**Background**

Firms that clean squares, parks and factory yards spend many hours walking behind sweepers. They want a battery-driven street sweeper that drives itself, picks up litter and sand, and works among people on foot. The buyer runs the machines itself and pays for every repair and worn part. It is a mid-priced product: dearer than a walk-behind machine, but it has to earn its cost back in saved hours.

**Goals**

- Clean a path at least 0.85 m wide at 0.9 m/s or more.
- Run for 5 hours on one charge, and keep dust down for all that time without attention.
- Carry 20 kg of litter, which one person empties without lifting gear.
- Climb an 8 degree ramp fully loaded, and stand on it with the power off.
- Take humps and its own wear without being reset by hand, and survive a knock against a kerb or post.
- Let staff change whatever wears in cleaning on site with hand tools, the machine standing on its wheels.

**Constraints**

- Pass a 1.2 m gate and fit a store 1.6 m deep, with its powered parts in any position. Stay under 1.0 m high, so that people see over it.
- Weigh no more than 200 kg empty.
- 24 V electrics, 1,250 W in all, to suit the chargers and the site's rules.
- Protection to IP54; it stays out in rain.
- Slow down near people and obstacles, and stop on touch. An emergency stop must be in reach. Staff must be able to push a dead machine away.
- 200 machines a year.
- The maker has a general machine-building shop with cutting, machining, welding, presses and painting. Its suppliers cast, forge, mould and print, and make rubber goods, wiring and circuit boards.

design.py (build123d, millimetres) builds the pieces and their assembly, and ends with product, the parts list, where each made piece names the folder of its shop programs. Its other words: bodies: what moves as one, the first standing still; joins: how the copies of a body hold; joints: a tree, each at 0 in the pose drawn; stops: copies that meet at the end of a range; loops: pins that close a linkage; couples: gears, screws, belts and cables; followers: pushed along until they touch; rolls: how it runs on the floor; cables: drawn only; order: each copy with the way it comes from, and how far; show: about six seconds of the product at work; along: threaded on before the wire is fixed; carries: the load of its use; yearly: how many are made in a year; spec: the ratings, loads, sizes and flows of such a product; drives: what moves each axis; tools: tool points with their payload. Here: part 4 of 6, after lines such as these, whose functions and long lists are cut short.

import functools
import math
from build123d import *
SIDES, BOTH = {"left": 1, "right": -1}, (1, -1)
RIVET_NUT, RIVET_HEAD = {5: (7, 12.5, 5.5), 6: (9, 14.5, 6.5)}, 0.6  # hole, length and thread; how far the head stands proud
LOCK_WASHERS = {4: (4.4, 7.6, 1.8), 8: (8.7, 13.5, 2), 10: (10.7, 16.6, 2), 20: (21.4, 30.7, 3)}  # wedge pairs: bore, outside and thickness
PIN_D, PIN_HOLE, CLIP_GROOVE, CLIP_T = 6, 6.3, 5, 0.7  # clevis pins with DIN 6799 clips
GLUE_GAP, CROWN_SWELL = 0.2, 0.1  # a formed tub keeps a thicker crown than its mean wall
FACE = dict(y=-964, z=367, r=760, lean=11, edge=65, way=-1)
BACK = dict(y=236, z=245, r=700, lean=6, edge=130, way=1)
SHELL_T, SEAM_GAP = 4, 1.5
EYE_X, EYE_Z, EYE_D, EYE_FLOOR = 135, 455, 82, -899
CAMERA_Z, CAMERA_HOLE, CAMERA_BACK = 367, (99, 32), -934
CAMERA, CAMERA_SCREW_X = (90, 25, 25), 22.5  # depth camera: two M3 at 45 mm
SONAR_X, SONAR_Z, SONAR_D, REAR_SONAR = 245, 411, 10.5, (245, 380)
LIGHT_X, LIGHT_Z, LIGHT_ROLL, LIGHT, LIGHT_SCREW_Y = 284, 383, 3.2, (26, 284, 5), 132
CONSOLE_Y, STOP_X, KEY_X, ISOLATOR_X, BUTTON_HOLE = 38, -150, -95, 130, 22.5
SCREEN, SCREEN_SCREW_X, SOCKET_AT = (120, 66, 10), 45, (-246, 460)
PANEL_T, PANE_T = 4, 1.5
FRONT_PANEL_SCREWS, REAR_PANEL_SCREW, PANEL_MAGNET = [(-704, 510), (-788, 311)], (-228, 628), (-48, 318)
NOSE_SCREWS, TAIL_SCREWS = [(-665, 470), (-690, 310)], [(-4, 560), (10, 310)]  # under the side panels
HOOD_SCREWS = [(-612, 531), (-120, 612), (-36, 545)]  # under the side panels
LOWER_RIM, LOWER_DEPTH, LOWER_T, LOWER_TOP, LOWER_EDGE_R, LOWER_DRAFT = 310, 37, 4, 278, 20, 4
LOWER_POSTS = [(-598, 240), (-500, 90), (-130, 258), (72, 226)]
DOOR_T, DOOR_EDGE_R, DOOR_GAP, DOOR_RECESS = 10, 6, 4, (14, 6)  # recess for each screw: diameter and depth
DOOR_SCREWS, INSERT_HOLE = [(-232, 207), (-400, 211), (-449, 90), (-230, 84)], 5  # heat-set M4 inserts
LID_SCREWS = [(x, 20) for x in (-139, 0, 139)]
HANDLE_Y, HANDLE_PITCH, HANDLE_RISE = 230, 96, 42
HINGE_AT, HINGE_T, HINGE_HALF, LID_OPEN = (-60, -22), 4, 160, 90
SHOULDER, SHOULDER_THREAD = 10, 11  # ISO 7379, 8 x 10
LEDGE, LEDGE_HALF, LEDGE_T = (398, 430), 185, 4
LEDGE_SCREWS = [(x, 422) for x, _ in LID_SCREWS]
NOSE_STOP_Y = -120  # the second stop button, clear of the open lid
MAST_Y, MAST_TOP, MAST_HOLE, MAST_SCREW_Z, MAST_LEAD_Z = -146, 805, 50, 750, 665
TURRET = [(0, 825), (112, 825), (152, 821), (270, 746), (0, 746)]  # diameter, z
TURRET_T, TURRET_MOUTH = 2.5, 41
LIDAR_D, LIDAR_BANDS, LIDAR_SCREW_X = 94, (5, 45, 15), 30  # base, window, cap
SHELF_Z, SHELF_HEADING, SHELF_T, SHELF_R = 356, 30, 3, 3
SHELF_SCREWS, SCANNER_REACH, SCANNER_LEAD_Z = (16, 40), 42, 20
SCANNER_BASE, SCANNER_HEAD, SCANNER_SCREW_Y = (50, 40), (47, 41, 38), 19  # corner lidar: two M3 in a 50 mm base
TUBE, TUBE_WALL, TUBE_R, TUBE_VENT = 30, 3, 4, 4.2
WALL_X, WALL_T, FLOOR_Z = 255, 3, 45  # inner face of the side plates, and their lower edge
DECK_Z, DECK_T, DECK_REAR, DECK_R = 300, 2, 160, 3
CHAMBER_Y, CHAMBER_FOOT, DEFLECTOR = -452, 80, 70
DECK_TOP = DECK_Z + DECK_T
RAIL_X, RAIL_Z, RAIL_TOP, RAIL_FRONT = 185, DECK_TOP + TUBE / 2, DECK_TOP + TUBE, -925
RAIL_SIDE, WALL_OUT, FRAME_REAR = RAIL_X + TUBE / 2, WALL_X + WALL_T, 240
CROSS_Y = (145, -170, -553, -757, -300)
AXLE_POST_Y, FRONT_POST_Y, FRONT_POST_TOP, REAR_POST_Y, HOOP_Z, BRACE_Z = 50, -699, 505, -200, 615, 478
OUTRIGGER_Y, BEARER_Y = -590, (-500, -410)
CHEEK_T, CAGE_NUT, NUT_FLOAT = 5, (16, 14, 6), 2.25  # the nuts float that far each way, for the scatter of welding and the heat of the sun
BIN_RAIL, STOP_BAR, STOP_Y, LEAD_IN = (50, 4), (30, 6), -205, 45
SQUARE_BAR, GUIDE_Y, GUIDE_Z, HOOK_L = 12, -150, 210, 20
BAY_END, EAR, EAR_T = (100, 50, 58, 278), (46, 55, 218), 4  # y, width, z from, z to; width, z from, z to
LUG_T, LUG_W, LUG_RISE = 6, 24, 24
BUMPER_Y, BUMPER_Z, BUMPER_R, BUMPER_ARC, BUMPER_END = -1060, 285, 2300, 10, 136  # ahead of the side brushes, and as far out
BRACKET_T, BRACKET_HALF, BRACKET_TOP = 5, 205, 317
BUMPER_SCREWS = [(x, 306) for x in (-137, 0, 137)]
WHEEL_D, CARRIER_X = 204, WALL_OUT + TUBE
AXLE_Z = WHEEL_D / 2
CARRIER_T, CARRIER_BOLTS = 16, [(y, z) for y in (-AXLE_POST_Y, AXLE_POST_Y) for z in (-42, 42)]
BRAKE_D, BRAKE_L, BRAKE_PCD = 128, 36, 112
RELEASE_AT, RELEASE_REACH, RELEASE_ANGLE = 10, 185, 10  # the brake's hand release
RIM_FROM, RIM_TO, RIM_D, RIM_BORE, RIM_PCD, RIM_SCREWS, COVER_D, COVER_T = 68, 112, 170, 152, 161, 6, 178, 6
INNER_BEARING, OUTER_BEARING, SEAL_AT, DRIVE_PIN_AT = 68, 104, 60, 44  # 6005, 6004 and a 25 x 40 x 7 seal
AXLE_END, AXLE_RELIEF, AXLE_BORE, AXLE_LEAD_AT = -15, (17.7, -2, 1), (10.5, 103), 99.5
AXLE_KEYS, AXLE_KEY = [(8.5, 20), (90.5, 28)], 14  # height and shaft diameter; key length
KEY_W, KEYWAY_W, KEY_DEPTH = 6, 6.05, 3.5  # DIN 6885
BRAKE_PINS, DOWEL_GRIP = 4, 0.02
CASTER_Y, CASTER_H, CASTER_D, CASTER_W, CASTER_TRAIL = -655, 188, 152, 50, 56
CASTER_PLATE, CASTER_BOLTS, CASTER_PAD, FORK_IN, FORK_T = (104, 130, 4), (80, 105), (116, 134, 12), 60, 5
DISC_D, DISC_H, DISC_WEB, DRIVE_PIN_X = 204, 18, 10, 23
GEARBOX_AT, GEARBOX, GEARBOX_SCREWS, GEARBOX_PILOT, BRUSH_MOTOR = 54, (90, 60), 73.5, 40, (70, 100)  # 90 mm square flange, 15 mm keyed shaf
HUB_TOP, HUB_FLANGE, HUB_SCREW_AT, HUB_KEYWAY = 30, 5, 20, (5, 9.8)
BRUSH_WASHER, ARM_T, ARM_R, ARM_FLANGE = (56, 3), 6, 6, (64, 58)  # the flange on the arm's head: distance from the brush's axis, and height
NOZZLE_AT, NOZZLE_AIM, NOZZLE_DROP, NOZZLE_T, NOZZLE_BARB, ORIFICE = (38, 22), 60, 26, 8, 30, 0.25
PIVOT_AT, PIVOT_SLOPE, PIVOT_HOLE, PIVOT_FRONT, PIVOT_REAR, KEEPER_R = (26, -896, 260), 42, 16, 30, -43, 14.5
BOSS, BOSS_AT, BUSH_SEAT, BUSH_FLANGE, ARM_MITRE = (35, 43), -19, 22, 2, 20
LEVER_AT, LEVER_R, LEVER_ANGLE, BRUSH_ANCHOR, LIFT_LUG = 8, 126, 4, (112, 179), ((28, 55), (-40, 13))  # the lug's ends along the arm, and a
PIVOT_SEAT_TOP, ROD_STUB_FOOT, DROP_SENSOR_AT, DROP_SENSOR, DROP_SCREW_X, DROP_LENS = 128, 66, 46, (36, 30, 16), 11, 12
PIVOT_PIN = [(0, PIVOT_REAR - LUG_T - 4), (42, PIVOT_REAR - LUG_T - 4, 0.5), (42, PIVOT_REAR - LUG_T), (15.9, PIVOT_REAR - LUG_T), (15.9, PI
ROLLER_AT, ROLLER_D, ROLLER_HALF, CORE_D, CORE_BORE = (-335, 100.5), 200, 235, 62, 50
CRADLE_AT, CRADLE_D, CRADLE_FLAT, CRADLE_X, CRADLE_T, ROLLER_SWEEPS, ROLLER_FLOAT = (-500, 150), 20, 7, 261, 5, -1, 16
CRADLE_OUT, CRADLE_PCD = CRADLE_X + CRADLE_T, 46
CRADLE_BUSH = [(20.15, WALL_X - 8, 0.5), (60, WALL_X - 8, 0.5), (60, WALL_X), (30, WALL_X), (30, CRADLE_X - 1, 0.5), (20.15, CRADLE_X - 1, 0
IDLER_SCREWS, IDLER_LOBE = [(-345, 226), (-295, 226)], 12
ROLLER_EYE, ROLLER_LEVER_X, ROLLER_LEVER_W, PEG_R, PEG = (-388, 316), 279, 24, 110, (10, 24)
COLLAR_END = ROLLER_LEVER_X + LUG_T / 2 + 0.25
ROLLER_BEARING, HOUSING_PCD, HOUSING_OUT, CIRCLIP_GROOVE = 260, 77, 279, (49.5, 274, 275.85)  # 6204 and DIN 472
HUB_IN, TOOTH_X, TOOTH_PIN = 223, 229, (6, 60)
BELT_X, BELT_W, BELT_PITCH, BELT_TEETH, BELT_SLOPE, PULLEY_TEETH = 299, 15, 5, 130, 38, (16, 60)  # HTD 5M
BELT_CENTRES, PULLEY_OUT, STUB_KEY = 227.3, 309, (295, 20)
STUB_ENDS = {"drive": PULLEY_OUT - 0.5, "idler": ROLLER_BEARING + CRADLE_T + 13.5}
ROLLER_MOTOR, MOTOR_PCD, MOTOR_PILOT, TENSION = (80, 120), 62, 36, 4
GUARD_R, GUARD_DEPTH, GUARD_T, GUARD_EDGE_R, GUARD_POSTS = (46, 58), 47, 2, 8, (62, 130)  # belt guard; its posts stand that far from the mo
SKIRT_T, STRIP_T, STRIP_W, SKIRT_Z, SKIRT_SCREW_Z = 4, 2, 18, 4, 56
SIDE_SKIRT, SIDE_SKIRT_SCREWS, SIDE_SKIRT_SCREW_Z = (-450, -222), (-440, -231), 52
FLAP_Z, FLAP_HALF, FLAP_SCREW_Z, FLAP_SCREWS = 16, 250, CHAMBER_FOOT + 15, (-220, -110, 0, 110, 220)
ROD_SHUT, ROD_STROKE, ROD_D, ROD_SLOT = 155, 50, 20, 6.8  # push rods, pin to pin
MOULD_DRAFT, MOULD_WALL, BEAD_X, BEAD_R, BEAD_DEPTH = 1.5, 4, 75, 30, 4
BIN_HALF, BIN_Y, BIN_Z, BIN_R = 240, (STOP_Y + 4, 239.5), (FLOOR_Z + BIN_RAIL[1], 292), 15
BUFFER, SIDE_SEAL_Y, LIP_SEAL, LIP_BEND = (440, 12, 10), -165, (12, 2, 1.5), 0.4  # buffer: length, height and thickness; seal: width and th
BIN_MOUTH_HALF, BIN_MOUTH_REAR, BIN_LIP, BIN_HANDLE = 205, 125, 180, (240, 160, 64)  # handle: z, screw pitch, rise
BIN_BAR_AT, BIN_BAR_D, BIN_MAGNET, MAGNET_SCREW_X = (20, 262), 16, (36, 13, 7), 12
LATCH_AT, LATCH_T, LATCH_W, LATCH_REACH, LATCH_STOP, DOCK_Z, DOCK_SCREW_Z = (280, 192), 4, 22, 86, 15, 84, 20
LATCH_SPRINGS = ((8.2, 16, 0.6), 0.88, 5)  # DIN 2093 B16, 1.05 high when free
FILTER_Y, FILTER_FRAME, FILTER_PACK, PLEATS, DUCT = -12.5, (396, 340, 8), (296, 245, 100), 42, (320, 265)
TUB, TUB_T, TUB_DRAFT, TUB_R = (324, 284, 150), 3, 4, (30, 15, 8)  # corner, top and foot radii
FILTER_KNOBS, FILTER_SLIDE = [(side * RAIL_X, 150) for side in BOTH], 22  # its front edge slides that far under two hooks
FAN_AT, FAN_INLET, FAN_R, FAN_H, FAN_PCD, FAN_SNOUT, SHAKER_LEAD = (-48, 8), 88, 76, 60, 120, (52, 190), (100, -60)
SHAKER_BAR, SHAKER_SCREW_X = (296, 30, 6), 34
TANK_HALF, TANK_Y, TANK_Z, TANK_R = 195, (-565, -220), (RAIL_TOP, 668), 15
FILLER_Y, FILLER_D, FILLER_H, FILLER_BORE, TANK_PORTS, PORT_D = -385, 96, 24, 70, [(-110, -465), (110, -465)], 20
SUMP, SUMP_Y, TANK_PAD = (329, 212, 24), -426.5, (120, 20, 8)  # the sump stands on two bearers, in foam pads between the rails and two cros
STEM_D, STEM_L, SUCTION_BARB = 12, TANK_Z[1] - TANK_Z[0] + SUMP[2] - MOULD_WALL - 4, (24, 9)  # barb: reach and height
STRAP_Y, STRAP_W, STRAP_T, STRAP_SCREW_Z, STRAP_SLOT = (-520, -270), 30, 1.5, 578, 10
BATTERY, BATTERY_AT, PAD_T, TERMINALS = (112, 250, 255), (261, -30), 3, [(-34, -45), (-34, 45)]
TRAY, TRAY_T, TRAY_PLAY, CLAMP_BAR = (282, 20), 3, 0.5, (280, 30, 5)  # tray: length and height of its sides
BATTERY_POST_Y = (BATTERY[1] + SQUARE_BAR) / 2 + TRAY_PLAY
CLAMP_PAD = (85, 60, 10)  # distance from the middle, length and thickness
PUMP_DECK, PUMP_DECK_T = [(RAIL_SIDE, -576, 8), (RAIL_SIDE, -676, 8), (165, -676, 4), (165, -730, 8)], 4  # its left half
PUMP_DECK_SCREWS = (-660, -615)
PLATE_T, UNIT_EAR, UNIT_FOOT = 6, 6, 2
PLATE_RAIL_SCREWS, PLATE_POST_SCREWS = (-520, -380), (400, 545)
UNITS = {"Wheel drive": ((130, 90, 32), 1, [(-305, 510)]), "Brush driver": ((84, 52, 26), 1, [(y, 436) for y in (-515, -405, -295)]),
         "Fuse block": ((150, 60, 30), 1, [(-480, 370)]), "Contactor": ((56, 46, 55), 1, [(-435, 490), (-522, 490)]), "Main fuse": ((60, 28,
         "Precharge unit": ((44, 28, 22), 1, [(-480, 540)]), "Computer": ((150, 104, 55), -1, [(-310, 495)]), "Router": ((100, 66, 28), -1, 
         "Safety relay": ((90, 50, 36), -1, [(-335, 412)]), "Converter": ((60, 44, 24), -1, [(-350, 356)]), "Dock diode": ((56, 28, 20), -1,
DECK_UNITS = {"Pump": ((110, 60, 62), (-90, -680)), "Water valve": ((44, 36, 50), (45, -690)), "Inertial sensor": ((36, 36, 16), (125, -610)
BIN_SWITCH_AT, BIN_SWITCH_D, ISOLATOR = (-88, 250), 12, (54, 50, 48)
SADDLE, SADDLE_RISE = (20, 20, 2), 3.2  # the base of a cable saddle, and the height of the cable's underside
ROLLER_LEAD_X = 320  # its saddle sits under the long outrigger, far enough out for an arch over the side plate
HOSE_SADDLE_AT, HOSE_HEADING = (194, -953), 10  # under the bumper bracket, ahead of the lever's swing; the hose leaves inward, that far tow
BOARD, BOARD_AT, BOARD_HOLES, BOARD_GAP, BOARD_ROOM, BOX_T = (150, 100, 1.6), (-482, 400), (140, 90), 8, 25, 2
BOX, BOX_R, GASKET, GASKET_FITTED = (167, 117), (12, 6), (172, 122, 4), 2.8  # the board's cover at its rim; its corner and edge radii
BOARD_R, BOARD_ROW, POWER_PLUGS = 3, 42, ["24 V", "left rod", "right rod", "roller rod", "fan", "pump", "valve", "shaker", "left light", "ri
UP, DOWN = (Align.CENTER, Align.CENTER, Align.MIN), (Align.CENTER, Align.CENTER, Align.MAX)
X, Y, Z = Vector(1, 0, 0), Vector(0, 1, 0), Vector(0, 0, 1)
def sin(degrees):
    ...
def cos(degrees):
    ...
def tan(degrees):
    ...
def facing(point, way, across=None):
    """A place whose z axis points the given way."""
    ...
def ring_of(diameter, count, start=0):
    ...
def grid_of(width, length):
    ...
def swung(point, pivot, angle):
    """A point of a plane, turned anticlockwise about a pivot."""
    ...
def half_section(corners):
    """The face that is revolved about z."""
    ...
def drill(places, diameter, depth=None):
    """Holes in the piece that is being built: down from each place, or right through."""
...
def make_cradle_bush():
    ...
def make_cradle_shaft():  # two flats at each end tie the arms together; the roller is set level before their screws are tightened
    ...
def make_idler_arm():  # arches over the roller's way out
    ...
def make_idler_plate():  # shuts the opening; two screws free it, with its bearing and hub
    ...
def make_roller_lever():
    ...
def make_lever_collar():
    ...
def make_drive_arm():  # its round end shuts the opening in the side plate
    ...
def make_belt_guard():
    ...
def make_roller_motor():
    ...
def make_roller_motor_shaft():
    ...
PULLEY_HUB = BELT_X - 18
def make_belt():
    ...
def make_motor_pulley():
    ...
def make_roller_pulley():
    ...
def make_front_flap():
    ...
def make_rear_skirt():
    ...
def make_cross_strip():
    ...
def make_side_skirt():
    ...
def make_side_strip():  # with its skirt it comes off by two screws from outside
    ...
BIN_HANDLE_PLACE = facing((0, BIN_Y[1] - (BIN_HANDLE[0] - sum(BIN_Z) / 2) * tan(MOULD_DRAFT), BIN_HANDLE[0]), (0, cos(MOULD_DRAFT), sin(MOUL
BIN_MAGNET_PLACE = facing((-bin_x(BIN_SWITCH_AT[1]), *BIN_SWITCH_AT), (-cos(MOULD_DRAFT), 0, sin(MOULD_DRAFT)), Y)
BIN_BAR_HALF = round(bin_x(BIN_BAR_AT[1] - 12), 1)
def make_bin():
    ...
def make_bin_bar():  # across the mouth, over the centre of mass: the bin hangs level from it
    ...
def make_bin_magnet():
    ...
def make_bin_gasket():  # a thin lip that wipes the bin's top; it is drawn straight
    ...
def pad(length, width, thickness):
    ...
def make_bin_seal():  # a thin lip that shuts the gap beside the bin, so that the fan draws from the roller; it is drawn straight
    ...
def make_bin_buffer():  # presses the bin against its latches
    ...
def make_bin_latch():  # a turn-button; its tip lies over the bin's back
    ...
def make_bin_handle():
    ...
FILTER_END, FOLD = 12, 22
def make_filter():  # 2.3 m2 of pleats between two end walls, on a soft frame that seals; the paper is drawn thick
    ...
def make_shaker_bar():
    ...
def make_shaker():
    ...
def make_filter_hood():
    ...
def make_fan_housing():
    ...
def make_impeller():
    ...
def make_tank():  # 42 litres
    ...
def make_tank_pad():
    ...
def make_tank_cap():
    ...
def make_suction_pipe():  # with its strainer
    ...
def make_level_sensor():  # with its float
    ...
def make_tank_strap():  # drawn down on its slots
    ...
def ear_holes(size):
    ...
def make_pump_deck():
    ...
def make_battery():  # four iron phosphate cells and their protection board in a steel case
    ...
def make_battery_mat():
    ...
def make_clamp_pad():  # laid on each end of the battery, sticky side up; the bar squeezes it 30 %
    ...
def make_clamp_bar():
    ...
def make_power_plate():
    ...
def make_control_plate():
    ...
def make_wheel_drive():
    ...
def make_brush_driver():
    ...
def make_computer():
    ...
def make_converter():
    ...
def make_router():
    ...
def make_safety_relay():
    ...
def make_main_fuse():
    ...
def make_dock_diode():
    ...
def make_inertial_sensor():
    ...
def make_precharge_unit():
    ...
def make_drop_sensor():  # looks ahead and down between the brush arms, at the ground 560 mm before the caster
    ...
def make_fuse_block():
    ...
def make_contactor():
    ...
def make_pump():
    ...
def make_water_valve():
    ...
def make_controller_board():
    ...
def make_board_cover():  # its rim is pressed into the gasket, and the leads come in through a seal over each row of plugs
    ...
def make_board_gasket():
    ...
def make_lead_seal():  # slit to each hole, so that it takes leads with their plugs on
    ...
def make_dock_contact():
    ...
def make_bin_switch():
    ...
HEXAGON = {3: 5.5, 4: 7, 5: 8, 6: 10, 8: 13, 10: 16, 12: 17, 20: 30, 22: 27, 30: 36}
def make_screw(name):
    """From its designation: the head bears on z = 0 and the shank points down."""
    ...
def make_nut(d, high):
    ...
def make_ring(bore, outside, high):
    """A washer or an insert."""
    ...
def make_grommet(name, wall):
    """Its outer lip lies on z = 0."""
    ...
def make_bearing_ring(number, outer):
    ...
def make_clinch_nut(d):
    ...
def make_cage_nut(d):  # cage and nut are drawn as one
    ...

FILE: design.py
def make_rivet_nut(d):  # drawn before its neck is folded
    hole, length, threaded = RIVET_NUT[d]
    foot, neck = RIVET_HEAD - length, hole - 1.5
    with BuildPart() as nut:
        revolve(half_section([(d, foot), (hole, foot, 0.4), (hole, 0), (hole + 0.9, 0), (hole + 0.9, RIVET_HEAD), (neck, RIVET_HEAD), (neck, foot + threaded), (d, foot + threaded)]), Axis.Z)
    return nut.part


def make_saddle(d):
    """A base that is stuck to the frame, and its tie round a cable along x."""
    with BuildPart() as saddle:
        add(pad(*SADDLE))
        with BuildSketch(Plane.YZ):
            with Locations((0, SADDLE_RISE + d / 2)):
                Circle(d / 2 + 1.6)
                Circle(d / 2, mode=Mode.SUBTRACT)
        extrude(amount=2.4, both=True)
    return saddle.part


def make_standoff(d, length, stud):
    with BuildPart() as standoff:
        with BuildSketch():
            RegularPolygon(HEXAGON[d] / 2, 6, major_radius=False)
        extrude(amount=length)
        Cylinder(d / 2, stud, align=DOWN)
        drill([(0, 0, length)], d, min(length - 1, 12))
    return standoff.part


def make_dowel(d, length):
    with BuildPart() as dowel:
        revolve(half_section([(0, 0), (d, 0, d / 10), (d, length, d / 10), (0, length)]), Axis.Z)
    return dowel.part


def make_key(length):
    with BuildPart() as key:
        with BuildSketch():
            SlotOverall(length, KEY_W)
        extrude(amount=KEY_W)
    return key.part


def make_clevis_pin(grip):
    with BuildPart() as pin:
        revolve(half_section([(0, -grip - 3), (PIN_D, -grip - 3, 0.5), (PIN_D, 0), (10, 0), (10, 2, 0.5), (0, 2)]), Axis.Z)
        groove(CLIP_GROOVE, -grip - CLIP_T - 0.05, -grip)
    return pin.part


def make_e_clip():
    with BuildPart() as clip:
        with BuildSketch():
            Circle(5.5)
            Circle(CLIP_GROOVE / 2, mode=Mode.SUBTRACT)
            Rectangle(6, 0.84 * CLIP_GROOVE, align=(Align.MIN, Align.CENTER), mode=Mode.SUBTRACT)
        extrude(amount=CLIP_T)
    return clip.part


def make_circlip():
    with BuildPart() as clip:
        with BuildSketch():
            Circle(CIRCLIP_GROOVE[0] / 2)
            with Locations((1, 0)):
                Circle(21.2, mode=Mode.SUBTRACT)
            Rectangle(30, 10, align=(Align.MIN, Align.CENTER), mode=Mode.SUBTRACT)
        extrude(amount=1.75)
    return clip.part


def make_disc_springs(size, high, count):
    """Stacked in series, with a rim at the foot."""
    bore, outside, thickness = size
    cone = [(outside, 0), (outside, thickness), (bore + 1, high), (bore, high), (bore, high - thickness), (outside - 1, 0)]
    with BuildPart() as springs:
        for k in range(count):
            revolve(half_section([(d, k * high + (high - z if k % 2 else z)) for d, z in cone]), Axis.Z)
    return springs.part


def make_shoulder_screw():
    top = SHOULDER + 5.5
    with BuildPart() as screw:
        revolve(half_section([(0, -SHOULDER_THREAD), (6, -SHOULDER_THREAD, 0.6), (6, 0), (8, 0), (8, SHOULDER), (13, SHOULDER), (13, top, 0.6), (0, top)]), Axis.Z)
        with BuildSketch(Plane.XY.offset(top)):
            RegularPolygon(2, 6, major_radius=False)
        extrude(amount=-3.3, mode=Mode.SUBTRACT)
    return screw.part


def make_thumb_screw(d, length):
    with BuildPart() as screw:
        revolve(half_section([(0, -length), (d, -length, d / 10), (d, 0), (2 * d, 0), (2 * d, 1.5 * d), (4 * d, 1.5 * d), (4 * d, 2.5 * d, d / 6), (0, 2.5 * d)]), Axis.Z)
        with Locations((0, 0, 1.5 * d)), PolarLocations(2.1 * d, 12):
            Cylinder(d / 4, d, align=UP, mode=Mode.SUBTRACT)
    return screw.part


# ======== Places

FLIP = Rot(180, 0, 0)
WHEELS, BRUSHES = [wheel_place(s) for s in BOTH], [brush_place(s) for s in BOTH]
ROLLER_ENDS, CRADLE_ENDS = ([on_wall(s, 0, *at) for s in BOTH] for at in (ROLLER_AT, CRADLE_AT))
PIVOTS, PIVOT_MIDDLE = [along_pivot(s, 0) for s in BOTH], along_pivot(0, 0)
ARMS = [facing(on_pivot(s, ORIGIN, BOSS_AT), PIVOT_WAY, Plane(place).x_dir) for s, place in zip(BOTH, BRUSHES)]  # the middle of each boss, x along the arm
LEVERS = [facing(on_pivot(s, ORIGIN, LEVER_AT), PIVOT_WAY * s, X * s) for s in BOTH]
LIFT_LUGS = [facing(on_pivot(s, swung((sum(LIFT_LUG[0]) / 2, TUBE / 2), ORIGIN, ARM_ANGLE), sum(LIFT_LUG[1]) / 2), Plane(arm).y_dir * s, Plane(arm).x_dir) for s, arm in zip(BOTH, ARMS)]
ROD_BAR = facing(on_pivot(0, (0, BRUSH_ANCHOR[1] + LUG_RISE + TUBE / 2), PIVOT_FRONT - TUBE / 2), X, -PIVOT_WAY)
DROP_PLACE = PIVOT_MIDDLE * Pos(0, DROP_SENSOR_AT, PIVOT_FRONT) * Rot(0, 180, 0)
BEARING_ENDS = [ROLLER_ENDS[0], ROLLER_ENDS[1] * Pos(0, 0, CRADLE_T)]
RELEASES = [facing((s * (CARRIER_X + CARRIER_T + RELEASE_AT), 0, AXLE_Z), X * s, Y) for s in BOTH]
BATTERIES = [facing((s * BATTERY_AT[0], BATTERY_AT[1], 0), Z, X * s) for s in BOTH]
BRAKE_PIN_PLACES = [place * facing((*p, DRIVE_PIN_AT), (*p, 0)) for place in WHEELS for p in ring_of(26.4, BRAKE_PINS)]
MOTOR_AXIS, CASTER, MAST = on_wall(1, 0, *MOTOR_AT), Pos(0, CASTER_Y, CASTER_H), Pos(0, MAST_Y)
MOTOR_PLACE = MOTOR_AXIS * Location((0, 0, CRADLE_X), (0, 0, -BELT_SLOPE))
ROD_ENDS = [(on_pivot(s, BRUSH_ANCHOR, LEVER_AT), on_pivot(s, BRUSH_EYE, LEVER_AT), -X * s) for s in BOTH] + [(Vector(-ROLLER_LEVER_X, *ROLLER_ANCHOR), Vector(-ROLLER_LEVER_X, *ROLLER_EYE), Z)]
ROD_PINS = [facing(end, way, across) * Pos(0, 0, ROD_D / 2) for ends, (way, across) in zip(ROD_ENDS, ((PIVOT_WAY, -X), (PIVOT_WAY, X), (-X, -Z))) for end in ends[:2]]
ROD_GRIP = ROD_D + 0.2
HINGE_PINS = [LID_PLACE * on_wall(s, HINGE_HALF, *HINGE_AT) for s in BOTH]
NOZZLES = [place * facing((-ARM_FLANGE[0], -s * NOZZLE_AT[0], GEARBOX_AT + NOZZLE_AT[1]), -X, -Y) * Rot(0, 0, s * NOZZLE_AIM) for s, place in zip(BOTH, BRUSHES)]
LATCHES, DOCKS = ([facing((s * LATCH_AT[0], FRAME_REAR, z), Y, -X * s) for s in BOTH] for z in (LATCH_AT[1], DOCK_Z))
SHELVES, LIGHTS = [shelf_place(s) for s in BOTH], [light_place(s) for s in BOTH]
EYES, CAMERA_PLACE = [facing((s * EYE_X, EYE_FLOOR, EYE_Z), -Y, X) for s in BOTH], facing((0, CAMERA_BACK, CAMERA_Z), -Y, X)
SONARS = [on_end(end, s * x, z) for end, (x, z) in ((FACE, (SONAR_X, SONAR_Z)), (BACK, REAR_SONAR)) for s in BOTH]
STOP_PLACE, KEY_PLACE, ISOLATOR_PLACE = (CONSOLE * Pos(x, 0) for x in (STOP_X, KEY_X, ISOLATOR_X))
STOP_PLACES = [STOP_PLACE, LID_PLACE * Pos(0, NOSE_STOP_Y)]  # at the tail and on the nose
SOCKET_PLACE, BOX_PLACE = on_end(BACK, *SOCKET_AT), BOARD_PLACE * Pos(0, 0, GASKET_FITTED - BOARD_GAP)
FILTER_DOOR_PLACES = [FILTER_DOOR_PLACE * hole for hole in FILTER_DOOR_HOLES]
BIN_BAR = facing((0, *BIN_BAR_AT), X)
REED_PLACE = LID_PLACE * Pos(0, LEDGE[0] + 7, -SHELL_T - LEDGE_T) * FLIP
SHAKER_PLACE = FILTER_PLACE * Pos(0, 0, FILTER_FRAME[2] + FILTER_PACK[2] + SHAKER_BAR[2])
TANK_PADS = [facing((s * (RAIL_X - TUBE / 2), SUMP_Y, RAIL_Z), -X * s, Y) for s in BOTH] + [facing((0, CROSS_Y[k] + s * TUBE / 2, RAIL_Z), Y * s, X) for k, s in ((2, 1), (4, -1))]
BUMPER, FLAP_Y, SKIRT_Y = Pos(0, BUMPER_Y, BUMPER_Z), CHAMBER_Y - DECK_T, STOP_Y - STOP_BAR[1]
LOWER_OUT, CLAMPED = LOWER_RIM + LOWER_DEPTH, SKIRT_T + STRIP_T
DOOR_X = LOWER_OUT + CROWN_SWELL
SUCTION_MOUTH = Pos(*TANK_PORTS[0], TANK_Z[1]) * facing((0, -SUCTION_BARB[0], SUCTION_BARB[1]), -Y)
BIN_SWITCH_PLACE = on_wall(-1, WALL_OUT, *BIN_SWITCH_AT)
HOSE_SADDLES = [facing((s * HOSE_SADDLE_AT[0], HOSE_SADDLE_AT[1], BUMPER_Z - BRACKET_T / 2), -Z, -X * s - Y * tan(HOSE_HEADING)) for s in BOTH]
MOTOR_SADDLES = [facing((s * 260, FRONT_POST_Y, BRACE_Z + TUBE / 2), Z, -Y) for s in BOTH] + [facing((ROLLER_LEAD_X, OUTRIGGER_Y, DECK_TOP), -Z, Y)]
ROD_SADDLES = [facing((ROD_BAR * Pos(TUBE / 2, 0, s * 45)).position, -PIVOT_WAY, -PIVOT_UP) for s in BOTH] + [facing((-PLATE_OUT, -218, 440), -X, -Z)]
BIN_SEALS = [facing((s * WALL_X, SIDE_SEAL_Y, sum(BIN_Z) / 2), -X * s, Y) for s in BOTH]
UNIT_PLACES = {name: [on_wall(side, PLATE_OUT, *at) for at in places] for name, (_, side, places) in UNITS.items()}
UNIT_PLACES |= {name: [Pos(*at, PUMP_DECK_TOP)] for name, (_, at) in DECK_UNITS.items()}


def around(places, points, height=0):
    """At the same points of each place."""
    return [place * Pos(*point, height) for place in places for point in points]


def lifted(places, height):
    return around(places, [(0, 0)], height)


def flipped(places):
    return [place * FLIP for place in places]


def on_sides(points, out=0):
    return [on_side(s, y, z, out) for s in BOTH for y, z in points]


def on_walls(x, points):
    return [on_wall(s, x, y, z) for s in BOTH for y, z in points]


def upright(y, z=0):
    """The place of a flat piece, drawn in x and z, whose rear face lies at y."""
    return facing((0, y, z), -Y, X)


def unit_ears(units):
    return [ear for name, (size, *_) in units.items() for ear in around(UNIT_PLACES[name], ear_holes(size), UNIT_FOOT)]


SCREWS = {  # designation, and where each head bears
    "Carrier screw": ("ISO7380 M8x45", flipped(around(WHEELS, CARRIER_BOLTS, WALL_X - CARRIER_X))),
    "Brake screw": ("ISO4762 M6x50", around(WHEELS, ring_of(BRAKE_PCD, 3, 90), CARRIER_T + BRAKE_L)),
    "Inner hub screw": ("ISO7380 M4x12", flipped(around(WHEELS, ring_of(RIM_PCD, RIM_SCREWS), RIM_FROM - COVER_T))),
    "Outer hub screw": ("ISO7380 M4x12", around(WHEELS, ring_of(RIM_PCD, RIM_SCREWS), RIM_TO + COVER_T)),
    "Caster bolt": ("ISO4017 M10x16", flipped(around([CASTER], grid_of(*CASTER_BOLTS), -CASTER_PLATE[2] - LOCK_WASHERS[10][2]))),
    "Gearmotor screw": ("ISO4762 M6x16", flipped(around(BRUSHES, grid_of(GEARBOX_SCREWS, GEARBOX_SCREWS), GEARBOX_AT - ARM_T))),
    "Hub set screw": ("ISO4026 M5x8", [place * facing((-15.5, 0, HUB_SCREW_AT), -X) for place in BRUSHES]),
    "Brush screw": ("ISO4762 M8x20", flipped(lifted(BRUSHES, -DISC_WEB - BRUSH_WASHER[1] - LOCK_WASHERS[8][2]))),
    "Keeper screw": ("ISO4762 M5x10", flipped(around(PIVOTS, [(-KEEPER_R, 0)], PIVOT_PIN[0][1]))),
    "Drop sensor screw": ("ISO4762 M4x12", flipped(around([DROP_PLACE], [(s * DROP_SCREW_X, 0) for s in BOTH], -LUG_T))),
    "Nozzle screw": ("ISO4762 M5x14", lifted(NOZZLES, NOZZLE_T)),
    "Cradle bush screw": ("ISO4762 M3x12", flipped(around(CRADLE_ENDS, ring_of(CRADLE_PCD, 3, 30), CRADLE_BUSH[0][1]))),
    "Cradle screw": ("ISO4762 M8x16", lifted(CRADLE_ENDS[:1], CRADLE_OUT + 2 + LOCK_WASHERS[8][2])),
    "Lever screw": ("ISO4762 M8x35", lifted(CRADLE_ENDS[1:], COLLAR_END + 2 + LOCK_WASHERS[8][2])),
    "Idler screw": ("ISO4762 M6x10", [on_wall(-1, CRADLE_OUT + CRADLE_T, *at) for at in IDLER_SCREWS]),
    "Housing screw": ("ISO7380 M6x14", flipped(around(BEARING_ENDS, ring_of(HOUSING_PCD, 4, 45), CRADLE_X))),
    "Stub screw": ("ISO4762 M8x20", [place * Pos(0, 0, end + 4.5) for place, end in zip(ROLLER_ENDS, STUB_ENDS.values())]),
    "Motor screw": ("ISO4762 M5x14", around([MOTOR_PLACE], ring_of(MOTOR_PCD, 4, 45), CRADLE_T)),
    "Pulley set screw": ("ISO4026 M4x6", [MOTOR_AXIS * facing((0, 10.5, PULLEY_HUB + 3), Y)]),
    "Guard screw": ("ISO7380 M5x10", [on_wall(1, CRADLE_OUT + GUARD_DEPTH + CROWN_SWELL, *at) for at in GUARD_HOLES]),
    "Flap screw": ("ISO7380 M5x12", around([upright(FLAP_Y, FLAP_SCREW_Z), upright(SKIRT_Y, SKIRT_SCREW_Z)], [(x, 0) for x in FLAP_SCREWS], CLAMPED)),
    "Side skirt screw": ("ISO7380 M5x12", on_walls(WALL_OUT, [(y, SIDE_SKIRT_SCREW_Z) for y in SIDE_SKIRT_SCREWS])),
    "Bin bar screw": ("ISO7380 M8x16", [on_wall(s, BIN_BAR_HALF + 2, *BIN_BAR_AT) for s in BOTH]),
    "Bin magnet screw": ("ISO7380 M3x16", around([BIN_MAGNET_PLACE], [(s * MAGNET_SCREW_X, 0) for s in BOTH], BIN_MAGNET[2] - 2)),
    "Bin handle screw": ("ISO7380 M6x14", flipped(around([BIN_HANDLE_PLACE], [(s * BIN_HANDLE[1] / 2, 0) for s in BOTH], -MOULD_WALL - 1.6))),
    "Dock screw": ("ISO4762 M4x8", around(DOCKS, [(0, s * DOCK_SCREW_Z) for s in BOTH], 4)),
    "Shaker bar screw": ("ISO4762 M4x16", around([SHAKER_PLACE], [(s * (FILTER_PACK[0] - FILTER_END) / 2, 0) for s in BOTH])),
    "Shaker screw": ("ISO4762 M4x10", around([SHAKER_PLACE], [(s * SHAKER_SCREW_X, 0) for s in BOTH], UNIT_FOOT + LOCK_WASHERS[4][2])),
    "Fan screw": ("ISO7380 M4x8", flipped(around([FAN_PLACE], ring_of(FAN_PCD, 3), -TUB_T))),
    "Strap screw": ("ISO4762 M5x8", on_walls(PLATE_OUT + STRAP_T + 1, [(y, STRAP_SCREW_Z) for y in STRAP_Y])),
    "Pump deck screw": ("ISO4762 M5x16", [Pos(s * RAIL_X, y, PUMP_DECK_TOP) for s in BOTH for y in PUMP_DECK_SCREWS]),
    "Deck unit screw": ("ISO4762 M4x6", unit_ears(DECK_UNITS)),
    "Clamp screw": ("ISO4762 M6x16", around(BATTERIES, [(0, way * BATTERY_POST_Y) for way in BOTH], CLAMP_Z + CLAMP_BAR[2])),
    "Plate screw": ("ISO4762 M5x20", on_walls(PLATE_OUT, [(y, RAIL_Z) for y in PLATE_RAIL_SCREWS] + [(REAR_POST_Y, z) for z in PLATE_POST_SCREWS])),
    "Unit screw": ("ISO4762 M4x8", unit_ears(UNITS)),
    "Board cover screw": ("ISO7380 M3x8", around([BOX_PLACE], grid_of(*BOARD_HOLES), BOX_DEPTH + CROWN_SWELL)),
    "Lower side screw": ("ISO7380 M5x12", on_walls(LOWER_OUT + CROWN_SWELL, LOWER_POSTS)),
    "Door screw": ("ISO7380 M4x8", on_walls(DOOR_X + DOOR_T - DOOR_RECESS[1], DOOR_SCREWS)),
    "Nose screw": ("ISO10642 M4x16", on_sides(NOSE_SCREWS)),
    "Hood screw": ("ISO10642 M4x16", on_sides(HOOD_SCREWS)),
    "Tail screw": ("ISO10642 M4x16", on_sides(TAIL_SCREWS)),
    "Panel screw": ("ISO7380 M5x20", on_sides([*FRONT_PANEL_SCREWS, REAR_PANEL_SCREW], PANEL_T)),
    "Lid screw": ("ISO7380 M4x8", around([LID_PLACE], LID_SCREWS)),
    "Ledge screw": ("ISO7380 M4x16", around([LID_PLACE], LEDGE_SCREWS)),
    "Lid handle screw": ("ISO7380 M4x12", flipped(around([LID_PLACE], [(0, HANDLE_Y + s * HANDLE_PITCH / 2) for s in BOTH], -SHELL_T))),
    "Camera screw": ("ISO4762 M3x6", flipped(around([CAMERA_PLACE], [(s * CAMERA_SCREW_X, 0) for s in BOTH], -3))),
    "Light screw": ("ISO7380 M3x12", around(LIGHTS, [(0, s * LIGHT_SCREW_Y) for s in BOTH], LIGHT[2] - 2)),
    "Shelf screw": ("ISO7380 M4x10", flipped([place * on_shelf_flange(down, -SHELL_T - 0.15) for place in SHELVES for down in SHELF_SCREWS])),
    "Corner lidar screw": ("ISO4762 M3x8", flipped(around(SHELVES, [(SCANNER_REACH, s * SCANNER_SCREW_Y) for s in BOTH], -SHELF_T))),
    "Roof lidar screw": ("ISO4762 M4x25", flipped(around([MAST], [(s * LIDAR_SCREW_X, 0) for s in BOTH], TURRET[0][1] - TURRET_T))),
    "Mast screw": ("ISO4762 M5x10", [MAST * facing((0, -TUBE / 2, MAST_SCREW_Z), -Y)]),
    "Screen screw": ("ISO7380 M4x10", flipped(around([CONSOLE], [(s * SCREEN_SCREW_X, 0) for s in BOTH], -SHELL_T))),
    "Bumper screw": ("ISO7380 M6x12", around([upright(BRACKET_Y)], BUMPER_SCREWS, BRACKET_T)),
}


def placed(piece, places):
    return [place * piece for place in places]


def screws(name):
    return placed(make_screw(SCREWS[name][0]), SCREWS[name][1])


def under(name, depth):
    """That far down the shank of each of those screws."""
    return lifted(SCREWS[name][1], -depth)


def lock_washers(name, d):
    return placed(make_ring(*LOCK_WASHERS[d]), under(name, LOCK_WASHERS[d][2]))


if __name__ == "__main__":
    bar = bumper_line()
    assembly = Compound(children=[
        Location() * make_deck(),  # Deck-1
        *placed(make_side_plate(), [flat_on_wall(s, WALL_X, WALL_T) for s in BOTH]),  # Side plate
        *placed(make_rail(), [facing((s * RAIL_X, 0, RAIL_Z), -Y, X) for s in BOTH]),  # Rail
        *placed(make_cross_tube(), [facing((0, y, RAIL_Z), X, Z) for y in CROSS_Y] + [ROD_BAR]),  # Cross tube
        *placed(make_short_outrigger(), on_walls(0, [(AXLE_POST_Y, RAIL_Z), (CROSS_Y[1], RAIL_Z)])),  # Short outrigger
        *placed(make_long_outrigger(), on_walls(0, [(-AXLE_POST_Y, RAIL_Z), (OUTRIGGER_Y, RAIL_Z)])),  # Long outrigger
        *placed(make_axle_post(), [Pos(s * (WALL_OUT + TUBE / 2), way * AXLE_POST_Y) for s in BOTH for way in BOTH]),  # Axle post
        *placed(make_front_post(), [facing((s * RAIL_X, FRONT_POST_Y, 0), Z, -Y) for s in BOTH]),  # Front post
        *placed(make_post_cap(), [Pos(s * RAIL_X, FRONT_POST_Y, FRONT_POST_TOP) for s in BOTH]),  # Post cap
        *placed(make_brace(), on_walls(0, [(FRONT_POST_Y, BRACE_Z)])),  # Brace
        *placed(make_rear_post(), [facing((s * RAIL_X, REAR_POST_Y, 0), Z, X * s) for s in BOTH]),  # Rear post

        on_wall(1, 0, REAR_POST_Y, HOOP_Z) * make_hoop_tube(),  # Hoop tube-1
        facing((0, 0, HOOP_Z), Y, X) * make_mast_foot(),  # Mast foot-1
        MAST * make_mast(),  # Mast-1
        *placed(make_front_cheek(), [along_side(s, -SHELL_T - CHEEK_T, CHEEK_T) for s in BOTH]),  # Front cheek
        *placed(make_rear_cheek(), [along_side(s, -SHELL_T - CHEEK_T, CHEEK_T) for s in BOTH]),  # Rear cheek
        *placed(make_cage_nut(4), flipped([place for name in ("Nose", "Hood", "Tail") for place in under(f"{name} screw", SHELL_T + CHEEK_T)])),  # Shell nut
        *placed(make_cage_nut(5), flipped(under("Panel screw", PANEL_T + SHELL_T + CHEEK_T))),  # Side panel nut
        *placed(make_battery_tray(), lifted(BATTERIES, RAIL_TOP)),  # Battery tray
        *placed(make_battery_post(), under("Clamp screw", CLAMP_BAR[2])),  # Battery post
        Location() * make_caster_bracket(),  # Caster bracket-1
        CASTER * make_caster_pad(),  # Caster pad-1
        upright(RAIL_FRONT) * make_front_plate(),  # Front plate-1
        *placed(make_bin_rail(), [facing((s * (WALL_X - BIN_RAIL[0] / 2), STOP_Y, FLOOR_Z + BIN_RAIL[1] / 2), Y, -X) for s in BOTH]),  # Bin rail
        *placed(make_bin_guide(), [facing((s * (WALL_X - SQUARE_BAR / 2), GUIDE_Y, GUIDE_Z), Y, -Z * s) for s in BOTH]),  # Bin guide
        *placed(make_filter_hook(), [facing((s * RAIL_X, REAR_POST_Y + TUBE / 2, RAIL_TOP + FILTER_FRAME[2] + TUB_T + STOP_BAR[1] / 2), Y, X) for s in BOTH]),  # Filter hook
        facing((0, STOP_Y - STOP_BAR[1] / 2, FLOOR_Z + STOP_BAR[0] / 2), X, Z) * make_stop_bar(),  # Stop bar-1
        *placed(make_bay_end(), [facing((s * WALL_OUT, BAY_END[0], 0), -Y * s, X * s) for s in BOTH]),  # Bay end
        *placed(make_latch_ear(), [facing((s * WALL_OUT, FRAME_REAR - EAR_T / 2, 0), -Y * s, X * s) for s in BOTH]),  # Latch ear
        *placed(make_rod_lug(), [facing(ends[0], *ways) for ends, ways in zip(ROD_ENDS, ((PIVOT_WAY, -X), (PIVOT_WAY, -X), (X, Z)))]),  # Rod lug
        facing(on_pivot(0, ORIGIN, PIVOT_FRONT - TUBE / 2), PIVOT_UP, X) * make_rod_stub(),  # Rod stub-1
        along_pivot(0, PIVOT_FRONT) * make_pivot_plate(),  # Pivot plate-1
        along_pivot(0, PIVOT_REAR) * make_pivot_seat(),  # Pivot seat-1
        *placed(make_bearer(), [facing((0, y, DECK_TOP + STOP_BAR[1] / 2), X, Y) for y in BEARER_Y]),  # Bearer
        *placed(make_rivet_nut(5), under("Plate screw", PLATE_T + RIVET_HEAD) + under("Pump deck screw", PUMP_DECK_T + RIVET_HEAD)),  # Rivet nut
        *placed(make_rivet_nut(6), around([FILTER_PLACE], FILTER_KNOBS)),  # Knob nut
        *placed(make_saddle(7), MOTOR_SADDLES),  # Motor lead saddle
        *placed(make_saddle(4), ROD_SADDLES),  # Rod lead saddle
        *placed(make_saddle(8), HOSE_SADDLES),  # Hose saddle

        *placed(make_carrier(), WHEELS),  # Carrier
        *placed(make_axle(), WHEELS),  # Axle
        *placed(make_key(AXLE_KEY), [place * key_place(*key) for place in WHEELS for key in AXLE_KEYS]),  # Axle key
        *placed(make_ring(*LOCK_WASHERS[20]), lifted(WHEELS, -3)),  # Axle lock washer
        *placed(make_nut(20, 10), lifted(WHEELS, -13)),  # Axle nut
        *placed(make_ring(7, AXLE_BORE[0] + 0.8, 10), lifted(WHEELS, AXLE_END + 4)),  # Axle cable seal
        *placed(make_brake(), lifted(WHEELS, CARRIER_T)),  # Brake
        *placed(make_brake_disc(), lifted(WHEELS, CARRIER_T)),  # Brake disc
        *placed(make_brake_lever(), RELEASES),  # Brake lever
        *placed(make_stator(), WHEELS),  # Stator
        *placed(make_windings(), WHEELS),  # Windings
        *placed(make_encoder_board(), WHEELS),  # Encoder board
        *placed(make_rim(), WHEELS),  # Rim
        *placed(make_magnet_ring(), WHEELS),  # Magnet ring
        *placed(make_tyre(), WHEELS),  # Tyre
        *placed(make_inner_cover(), WHEELS),  # Inner cover
        *placed(make_outer_cover(), WHEELS),  # Outer cover
        *placed(make_code_ring(), WHEELS),  # Code ring
        *placed(make_shaft_seal(), lifted(WHEELS, SEAL_AT)),  # Shaft seal
        *placed(make_dowel(5, 8), BRAKE_PIN_PLACES),  # Brake pin
        *placed(make_bearing_ring(6005, False), lifted(WHEELS, INNER_BEARING)),  # Inboard bearing inner ring
        *placed(make_bearing_ring(6005, True), lifted(WHEELS, INNER_BEARING)),  # Inboard bearing outer ring
        *placed(make_bearing_ring(6004, False), lifted(WHEELS, OUTER_BEARING)),  # Outboard bearing inner ring
        *placed(make_bearing_ring(6004, True), lifted(WHEELS, OUTER_BEARING)),  # Outboard bearing outer ring
        *screws("Carrier screw"),  # Carrier screw
        *screws("Brake screw"),  # Brake screw
        *screws("Inner hub screw"),  # Inner hub screw
        *screws("Outer hub screw"),  # Outer hub screw
        CASTER * make_caster_plate(),  # Caster plate-1
        CASTER * make_caster_fork(),  # Caster fork-1
        facing((-CASTER_TRAIL, CASTER_Y, CASTER_D / 2), Y) * make_caster_wheel(),  # Caster wheel-1
        *lock_washers("Caster bolt", 10),  # Caster lock washer
        *screws("Caster bolt"),  # Caster bolt

        BRUSHES[0] * make_left_brush_arm(),  # Left brush arm-1
        BRUSHES[1] * make_right_brush_arm(),  # Right brush arm-1
        *placed(make_arm_tube(), [arm * facing((BOSS[0] / 2, 0, 0), (cos(ARM_MITRE), 0, -sin(ARM_MITRE)), Y) for arm in ARMS]),  # Arm tube
        *placed(make_arm_boss(), ARMS),  # Arm boss
        *placed(make_lift_lug(), LIFT_LUGS),  # Lift lug
        *placed(make_brush_lever(), LEVERS),  # Brush lever
        *placed(make_lever_bush(), lifted(PIVOTS, LEVER_AT + LUG_T / 2)),  # Lever bush
        *placed(make_arm_bush(), [end for arm in ARMS for end in lifted([arm, arm * FLIP], BOSS[1] / 2)]),  # Arm bush
        *placed(make_pivot_pin(), PIVOTS),  # Pivot pin
        *placed(make_brush_gearmotor(), lifted(BRUSHES, GEARBOX_AT)),  # Brush gearmotor
        *placed(make_brush_shaft(), BRUSHES),  # Brush shaft
        *placed(make_brush_hub(), BRUSHES),  # Brush hub
        *placed(make_dowel(5, 12), around(BRUSHES, [(s * DRIVE_PIN_X, 0) for s in BOTH], HUB_FLANGE - 12)),  # Brush pin
        *placed(make_side_brush(), BRUSHES),  # Side brush
        *placed(make_brush_washer(), lifted(BRUSHES, -DISC_WEB)),  # Brush washer
        *placed(make_nozzle(), NOZZLES),  # Nozzle
        *screws("Gearmotor screw"),  # Gearmotor screw
        *screws("Hub set screw"),  # Hub set screw
        *lock_washers("Brush screw", 8),  # Brush lock washer
        *screws("Brush screw"),  # Brush screw
        *screws("Keeper screw"),  # Keeper screw
        *screws("Nozzle screw"),  # Nozzle screw
        *placed(make_rod_housing(), [rod_place(*ends) for ends in ROD_ENDS]),  # Push rod housing
        *placed(make_rod(), [rod_place(*ends) * Pos(0, 0, math.dist(*ends[:2])) for ends in ROD_ENDS]),  # Push rod
        *placed(make_clevis_pin(ROD_GRIP), ROD_PINS),  # Rod pin
        *placed(make_e_clip(), lifted(ROD_PINS, -ROD_GRIP - CLIP_T)),  # Rod clip

        ROLLER_ENDS[0] * make_roller(),  # Main roller-1
        *placed(make_roller_hub(), ROLLER_ENDS),  # Roller hub
        ROLLER_ENDS[0] * make_drive_stub(),  # Drive stub-1
        ROLLER_ENDS[1] * make_idler_stub(),  # Idler stub-1
        *placed(make_dowel(*TOOTH_PIN), [place * facing((-TOOTH_PIN[1] / 2, 0, TOOTH_X), X) for place in ROLLER_ENDS]),  # Drive tooth
        *placed(make_bearing_ring(6204, False), lifted(BEARING_ENDS, ROLLER_BEARING)),  # Roller bearing inner ring
        *placed(make_bearing_ring(6204, True), lifted(BEARING_ENDS, ROLLER_BEARING)),  # Roller bearing outer ring
        *placed(make_bearing_housing(), BEARING_ENDS),  # Bearing housing
        *placed(make_circlip(), lifted(BEARING_ENDS, CIRCLIP_GROOVE[1])),  # Circlip
        *placed(make_ring(8.4, 24, 2), under("Stub screw", 4)),  # Stub washer
        *lock_washers("Stub screw", 8),  # Stub lock washer
        CRADLE_ENDS[0] * make_cradle_shaft(),  # Cradle shaft-1
        *placed(make_cradle_bush(), CRADLE_ENDS),  # Cradle bush
        *placed(make_ring(8.4, 24, 2), under("Cradle screw", 4) + under("Lever screw", 4)),  # Cradle washer
        flat_on_wall(1, CRADLE_X, CRADLE_T) * make_drive_arm(),  # Drive arm-1
        flat_on_wall(-1, CRADLE_X, CRADLE_T) * make_idler_arm(),  # Idler arm-1
        flat_on_wall(-1, CRADLE_OUT, CRADLE_T) * make_idler_plate(),  # Idler plate-1
        on_wall(-1, CRADLE_X, *PEG_AT) * make_dowel(*PEG),  # Lift peg-1
        CRADLE_ENDS[1] * make_lever_collar(),  # Lever collar-1
        flat_on_wall(-1, ROLLER_LEVER_X - LUG_T / 2, LUG_T) * make_roller_lever(),  # Roller lever-1
        MOTOR_PLACE * make_roller_motor(),  # Roller motor-1
        MOTOR_AXIS * Pos(0, 0, CRADLE_X) * make_roller_motor_shaft(),  # Roller motor shaft-1
        MOTOR_AXIS * make_motor_pulley(),  # Motor pulley-1
        ROLLER_ENDS[0] * make_roller_pulley(),  # Roller pulley-1
        ROLLER_ENDS[0] * key_place(STUB_KEY[0], 20) * make_key(STUB_KEY[1]),  # Pulley key-1
        MOTOR_PLACE * Pos(0, 0, BELT_X - CRADLE_X) * make_belt(),  # Belt-1
        *placed(make_standoff(5, GUARD_DEPTH - GUARD_T, CRADLE_T), [on_wall(1, CRADLE_OUT, *at) for at in GUARD_HOLES]),  # Guard post
        on_wall(1, CRADLE_OUT, 0, 0) * make_belt_guard(),  # Belt guard-1
        *screws("Guard screw"),  # Guard screw
        *screws("Cradle bush screw"),  # Cradle bush screw
        *lock_washers("Cradle screw", 8) + lock_washers("Lever screw", 8),  # Cradle lock washer
        *screws("Cradle screw"),  # Cradle screw
        *screws("Lever screw"),  # Lever screw
        *screws("Idler screw"),  # Idler screw
        *screws("Housing screw"),  # Housing screw
        *screws("Stub screw"),  # Stub screw
        *screws("Motor screw"),  # Motor screw
        *screws("Pulley set screw"),  # Pulley set screw
        upright(FLAP_Y) * make_front_flap(),  # Front flap-1
        upright(SKIRT_Y) * make_rear_skirt(),  # Rear skirt-1
        *placed(make_cross_strip(), [upright(FLAP_Y - SKIRT_T, FLAP_SCREW_Z), upright(SKIRT_Y - SKIRT_T, SKIRT_SCREW_Z)]),  # Cross strip
        *placed(make_clinch_nut(5), [facing((x, CHAMBER_Y, FLAP_SCREW_Z), Y) for x in FLAP_SCREWS]),  # Flap nut
        *placed(make_side_skirt(), [flat_on_wall(s, WALL_X - SKIRT_T, SKIRT_T) for s in BOTH]),  # Side skirt
        *placed(make_side_strip(), [flat_on_wall(s, WALL_X - CLAMPED, STRIP_T) for s in BOTH]),  # Side strip
        *screws("Flap screw"),  # Flap screw
        *screws("Side skirt screw"),  # Side skirt screw
        *placed(make_clinch_nut(5), flipped(under("Side skirt screw", CLAMPED + WALL_T))),  # Side skirt nut

        Location() * make_bin(),  # Bin-1
        BIN_HANDLE_PLACE * make_bin_handle(),  # Bin handle-1
        *placed(make_ring(6.4, 12, 1.6), under("Bin handle screw", 1.6)),  # Bin handle washer
        *screws("Bin handle screw"),  # Bin handle screw
        BIN_BAR * make_bin_bar(),  # Bin bar-1
        *placed(make_ring(8.4, 24, 2), under("Bin bar screw", 2)),  # Bin bar washer
        *screws("Bin bar screw"),  # Bin bar screw
        BIN_MAGNET_PLACE * make_bin_magnet(),  # Bin magnet-1
        *screws("Bin magnet screw"),  # Bin magnet screw
        *placed(make_nut(3, 4), flipped(under("Bin magnet screw", BIN_MAGNET[2] - 2 + MOULD_WALL))),  # Bin magnet nut
        Pos(0, 0, DECK_Z) * make_bin_gasket(),  # Bin gasket-1
        *placed(make_bin_seal(), BIN_SEALS),  # Bin seal
        facing((0, STOP_Y, FLOOR_Z + STOP_BAR[0] - BUFFER[1] / 2), Y, X) * make_bin_buffer(),  # Bin buffer-1
        *placed(make_bin_latch(), LATCHES),  # Bin latch
        *placed(make_disc_springs(*LATCH_SPRINGS), lifted(LATCHES, LATCH_T)),  # Latch spring
        *placed(make_ring(8.4, 16, 1.6), lifted(LATCHES, SHOULDER - 1.6)),  # Latch washer
        *placed(make_shoulder_screw(), LATCHES),  # Latch screw
        *placed(make_nut(6, 7), flipped(lifted(LATCHES, -EAR_T))),  # Latch nut
        *placed(make_dowel(5, 8), [facing((s * x, FRAME_REAR - EAR_T, z), Y) for s in BOTH for x, z in LATCH_STOPS]),  # Latch stop
        BIN_SWITCH_PLACE * make_bin_switch(),  # Bin switch-1
        *placed(make_nut(BIN_SWITCH_D, 4), [BIN_SWITCH_PLACE, BIN_SWITCH_PLACE * Pos(0, 0, -WALL_T) * FLIP]),  # Bin switch nut
        *placed(make_dock_contact(), DOCKS),  # Dock contact
        *screws("Dock screw"),  # Dock screw
        FILTER_PLACE * make_filter(),  # Filter-1
        SHAKER_PLACE * Pos(0, 0, -SHAKER_BAR[2]) * make_shaker_bar(),  # Shaker bar-1
        SHAKER_PLACE * make_shaker(),  # Shaker-1
        TUB_PLACE * make_filter_hood(),  # Filter hood-1
        FAN_PLACE * make_fan_housing(),  # Fan-1
        FAN_PLACE * make_impeller(),  # Impeller-1
        *placed(make_thumb_screw(6, 30), around([TUB_PLACE], FILTER_KNOBS, TUB_T)),  # Filter knob
        *screws("Shaker bar screw"),  # Shaker bar screw
        *lock_washers("Shaker screw", 4),  # Shaker lock washer
        *screws("Shaker screw"),  # Shaker screw
        *screws("Fan screw"),  # Fan screw
        Location() * make_tank(),  # Water tank-1
        *placed(make_tank_pad(), TANK_PADS),  # Tank pad
        Pos(0, FILLER_Y, TANK_Z[1] + FILLER_H) * make_tank_cap(),  # Tank cap-1
        Pos(*TANK_PORTS[0], TANK_Z[1]) * make_suction_pipe(),  # Suction pipe-1
        Pos(*TANK_PORTS[1], TANK_Z[1]) * make_level_sensor(),  # Level sensor-1
        Pos(*TANK_PORTS[0], TANK_Z[1]) * make_grommet("Tank grommet", MOULD_WALL),  # Pipe grommet-1
        Pos(*TANK_PORTS[1], TANK_Z[1]) * make_grommet("Tank grommet", MOULD_WALL),  # Sensor grommet-1
        *placed(make_tank_strap(), [Pos(0, y) for y in STRAP_Y]),  # Tank strap
        *placed(make_ring(5.3, 10, 1), under("Strap screw", 1)),  # Strap washer
        *screws("Strap screw"),  # Strap screw
        Pos(0, 0, RAIL_TOP + RIVET_HEAD) * make_pump_deck(),  # Pump deck-1
        *placed(make_pump(), UNIT_PLACES["Pump"]),  # Pump
        *placed(make_water_valve(), UNIT_PLACES["Water valve"]),  # Water valve
        *placed(make_inertial_sensor(), UNIT_PLACES["Inertial sensor"]),  # Inertial sensor
        DROP_PLACE * make_drop_sensor(),  # Drop sensor-1
        *screws("Drop sensor screw"),  # Drop sensor screw
        *screws("Pump deck screw"),  # Pump deck screw
        *screws("Deck unit screw"),  # Deck unit screw

        *placed(make_battery_mat(), lifted(BATTERIES, BATTERY_Z - PAD_T)),  # Battery mat
        *placed(make_battery(), lifted(BATTERIES, BATTERY_Z)),  # Battery
        *placed(make_clamp_pad(), [place * Pos(0, way * CLAMP_PAD[0], BATTERY_Z + BATTERY[2]) * Rot(0, 0, 90) for place in BATTERIES for way in BOTH]),  # Clamp pad
        *placed(make_clamp_bar(), [place * Location((0, 0, CLAMP_Z), (0, 0, 90)) for place in BATTERIES]),  # Clamp bar
        *screws("Clamp screw"),  # Clamp screw
        flat_on_wall(1, RAIL_SIDE + RIVET_HEAD, PLATE_T) * make_power_plate(),  # Power plate-1
        flat_on_wall(-1, RAIL_SIDE + RIVET_HEAD, PLATE_T) * make_control_plate(),  # Control plate-1
        *placed(make_wheel_drive(), UNIT_PLACES["Wheel drive"]),  # Wheel drive
        *placed(make_brush_driver(), UNIT_PLACES["Brush driver"]),  # Brush driver
        *placed(make_fuse_block(), UNIT_PLACES["Fuse block"]),  # Fuse block
        *placed(make_contactor(), UNIT_PLACES["Contactor"]),  # Contactor
        *placed(make_main_fuse(), UNIT_PLACES["Main fuse"]),  # Main fuse
        *placed(make_precharge_unit(), UNIT_PLACES["Precharge unit"]),  # Precharge unit
        *placed(make_computer(), UNIT_PLACES["Computer"]),  # Computer
        *placed(make_router(), UNIT_PLACES["Router"]),  # Router
        *placed(make_safety_relay(), UNIT_PLACES["Safety relay"]),  # Safety relay
        *placed(make_converter(), UNIT_PLACES["Converter"]),  # Converter
        *placed(make_dock_diode(), UNIT_PLACES["Dock diode"]),  # Dock diode
        *placed(make_standoff(3, BOARD_GAP, 6), around([BOARD_PLACE], grid_of(*BOARD_HOLES), -BOARD_GAP)),  # Board standoff
        BOARD_PLACE * make_controller_board(),  # Controller board-1
        *placed(make_standoff(3, BOARD_ROOM, 6), around([BOARD_PLACE], grid_of(*BOARD_HOLES), BOARD[2])),  # Cover standoff
        BOARD_PLACE * Pos(0, 0, -BOARD_GAP) * make_board_gasket(),  # Board gasket-1
        BOX_PLACE * make_board_cover(),  # Board cover-1
        *placed(make_lead_seal(), around([BOX_PLACE], [(0, way * BOARD_ROW) for way in BOTH], BOX_DEPTH)),  # Lead seal
        TUB_PLACE * Pos(*SHAKER_LEAD, TUB[2] + TUB_T) * make_grommet("Lead grommet", TUB_T),  # Lead grommet-1
        MAST * on_tube(-X, MAST_LEAD_Z) * make_grommet("Mast grommet", TUBE_WALL),  # Mast grommet-1
        *screws("Plate screw"),  # Plate screw
        *screws("Unit screw"),  # Unit screw
        *screws("Board cover screw"),  # Board cover screw

        *placed(make_standoff(5, LOWER_OUT - LOWER_T - WALL_OUT, 10), on_walls(WALL_OUT, LOWER_POSTS)),  # Lower side post
        *placed(make_nut(5, 6.2), flipped(on_walls(WALL_X, LOWER_POSTS))),  # Post nut
        on_wall(1, LOWER_RIM, 0, 0) * make_left_lower_side(),  # Left lower side-1
        on_wall(-1, LOWER_RIM, 0, 0) * make_right_lower_side(),  # Right lower side-1
        *placed(make_ring(4, INSERT_HOLE, -LOWER_T), on_walls(LOWER_OUT, DOOR_SCREWS) + FILTER_DOOR_PLACES),  # Door insert
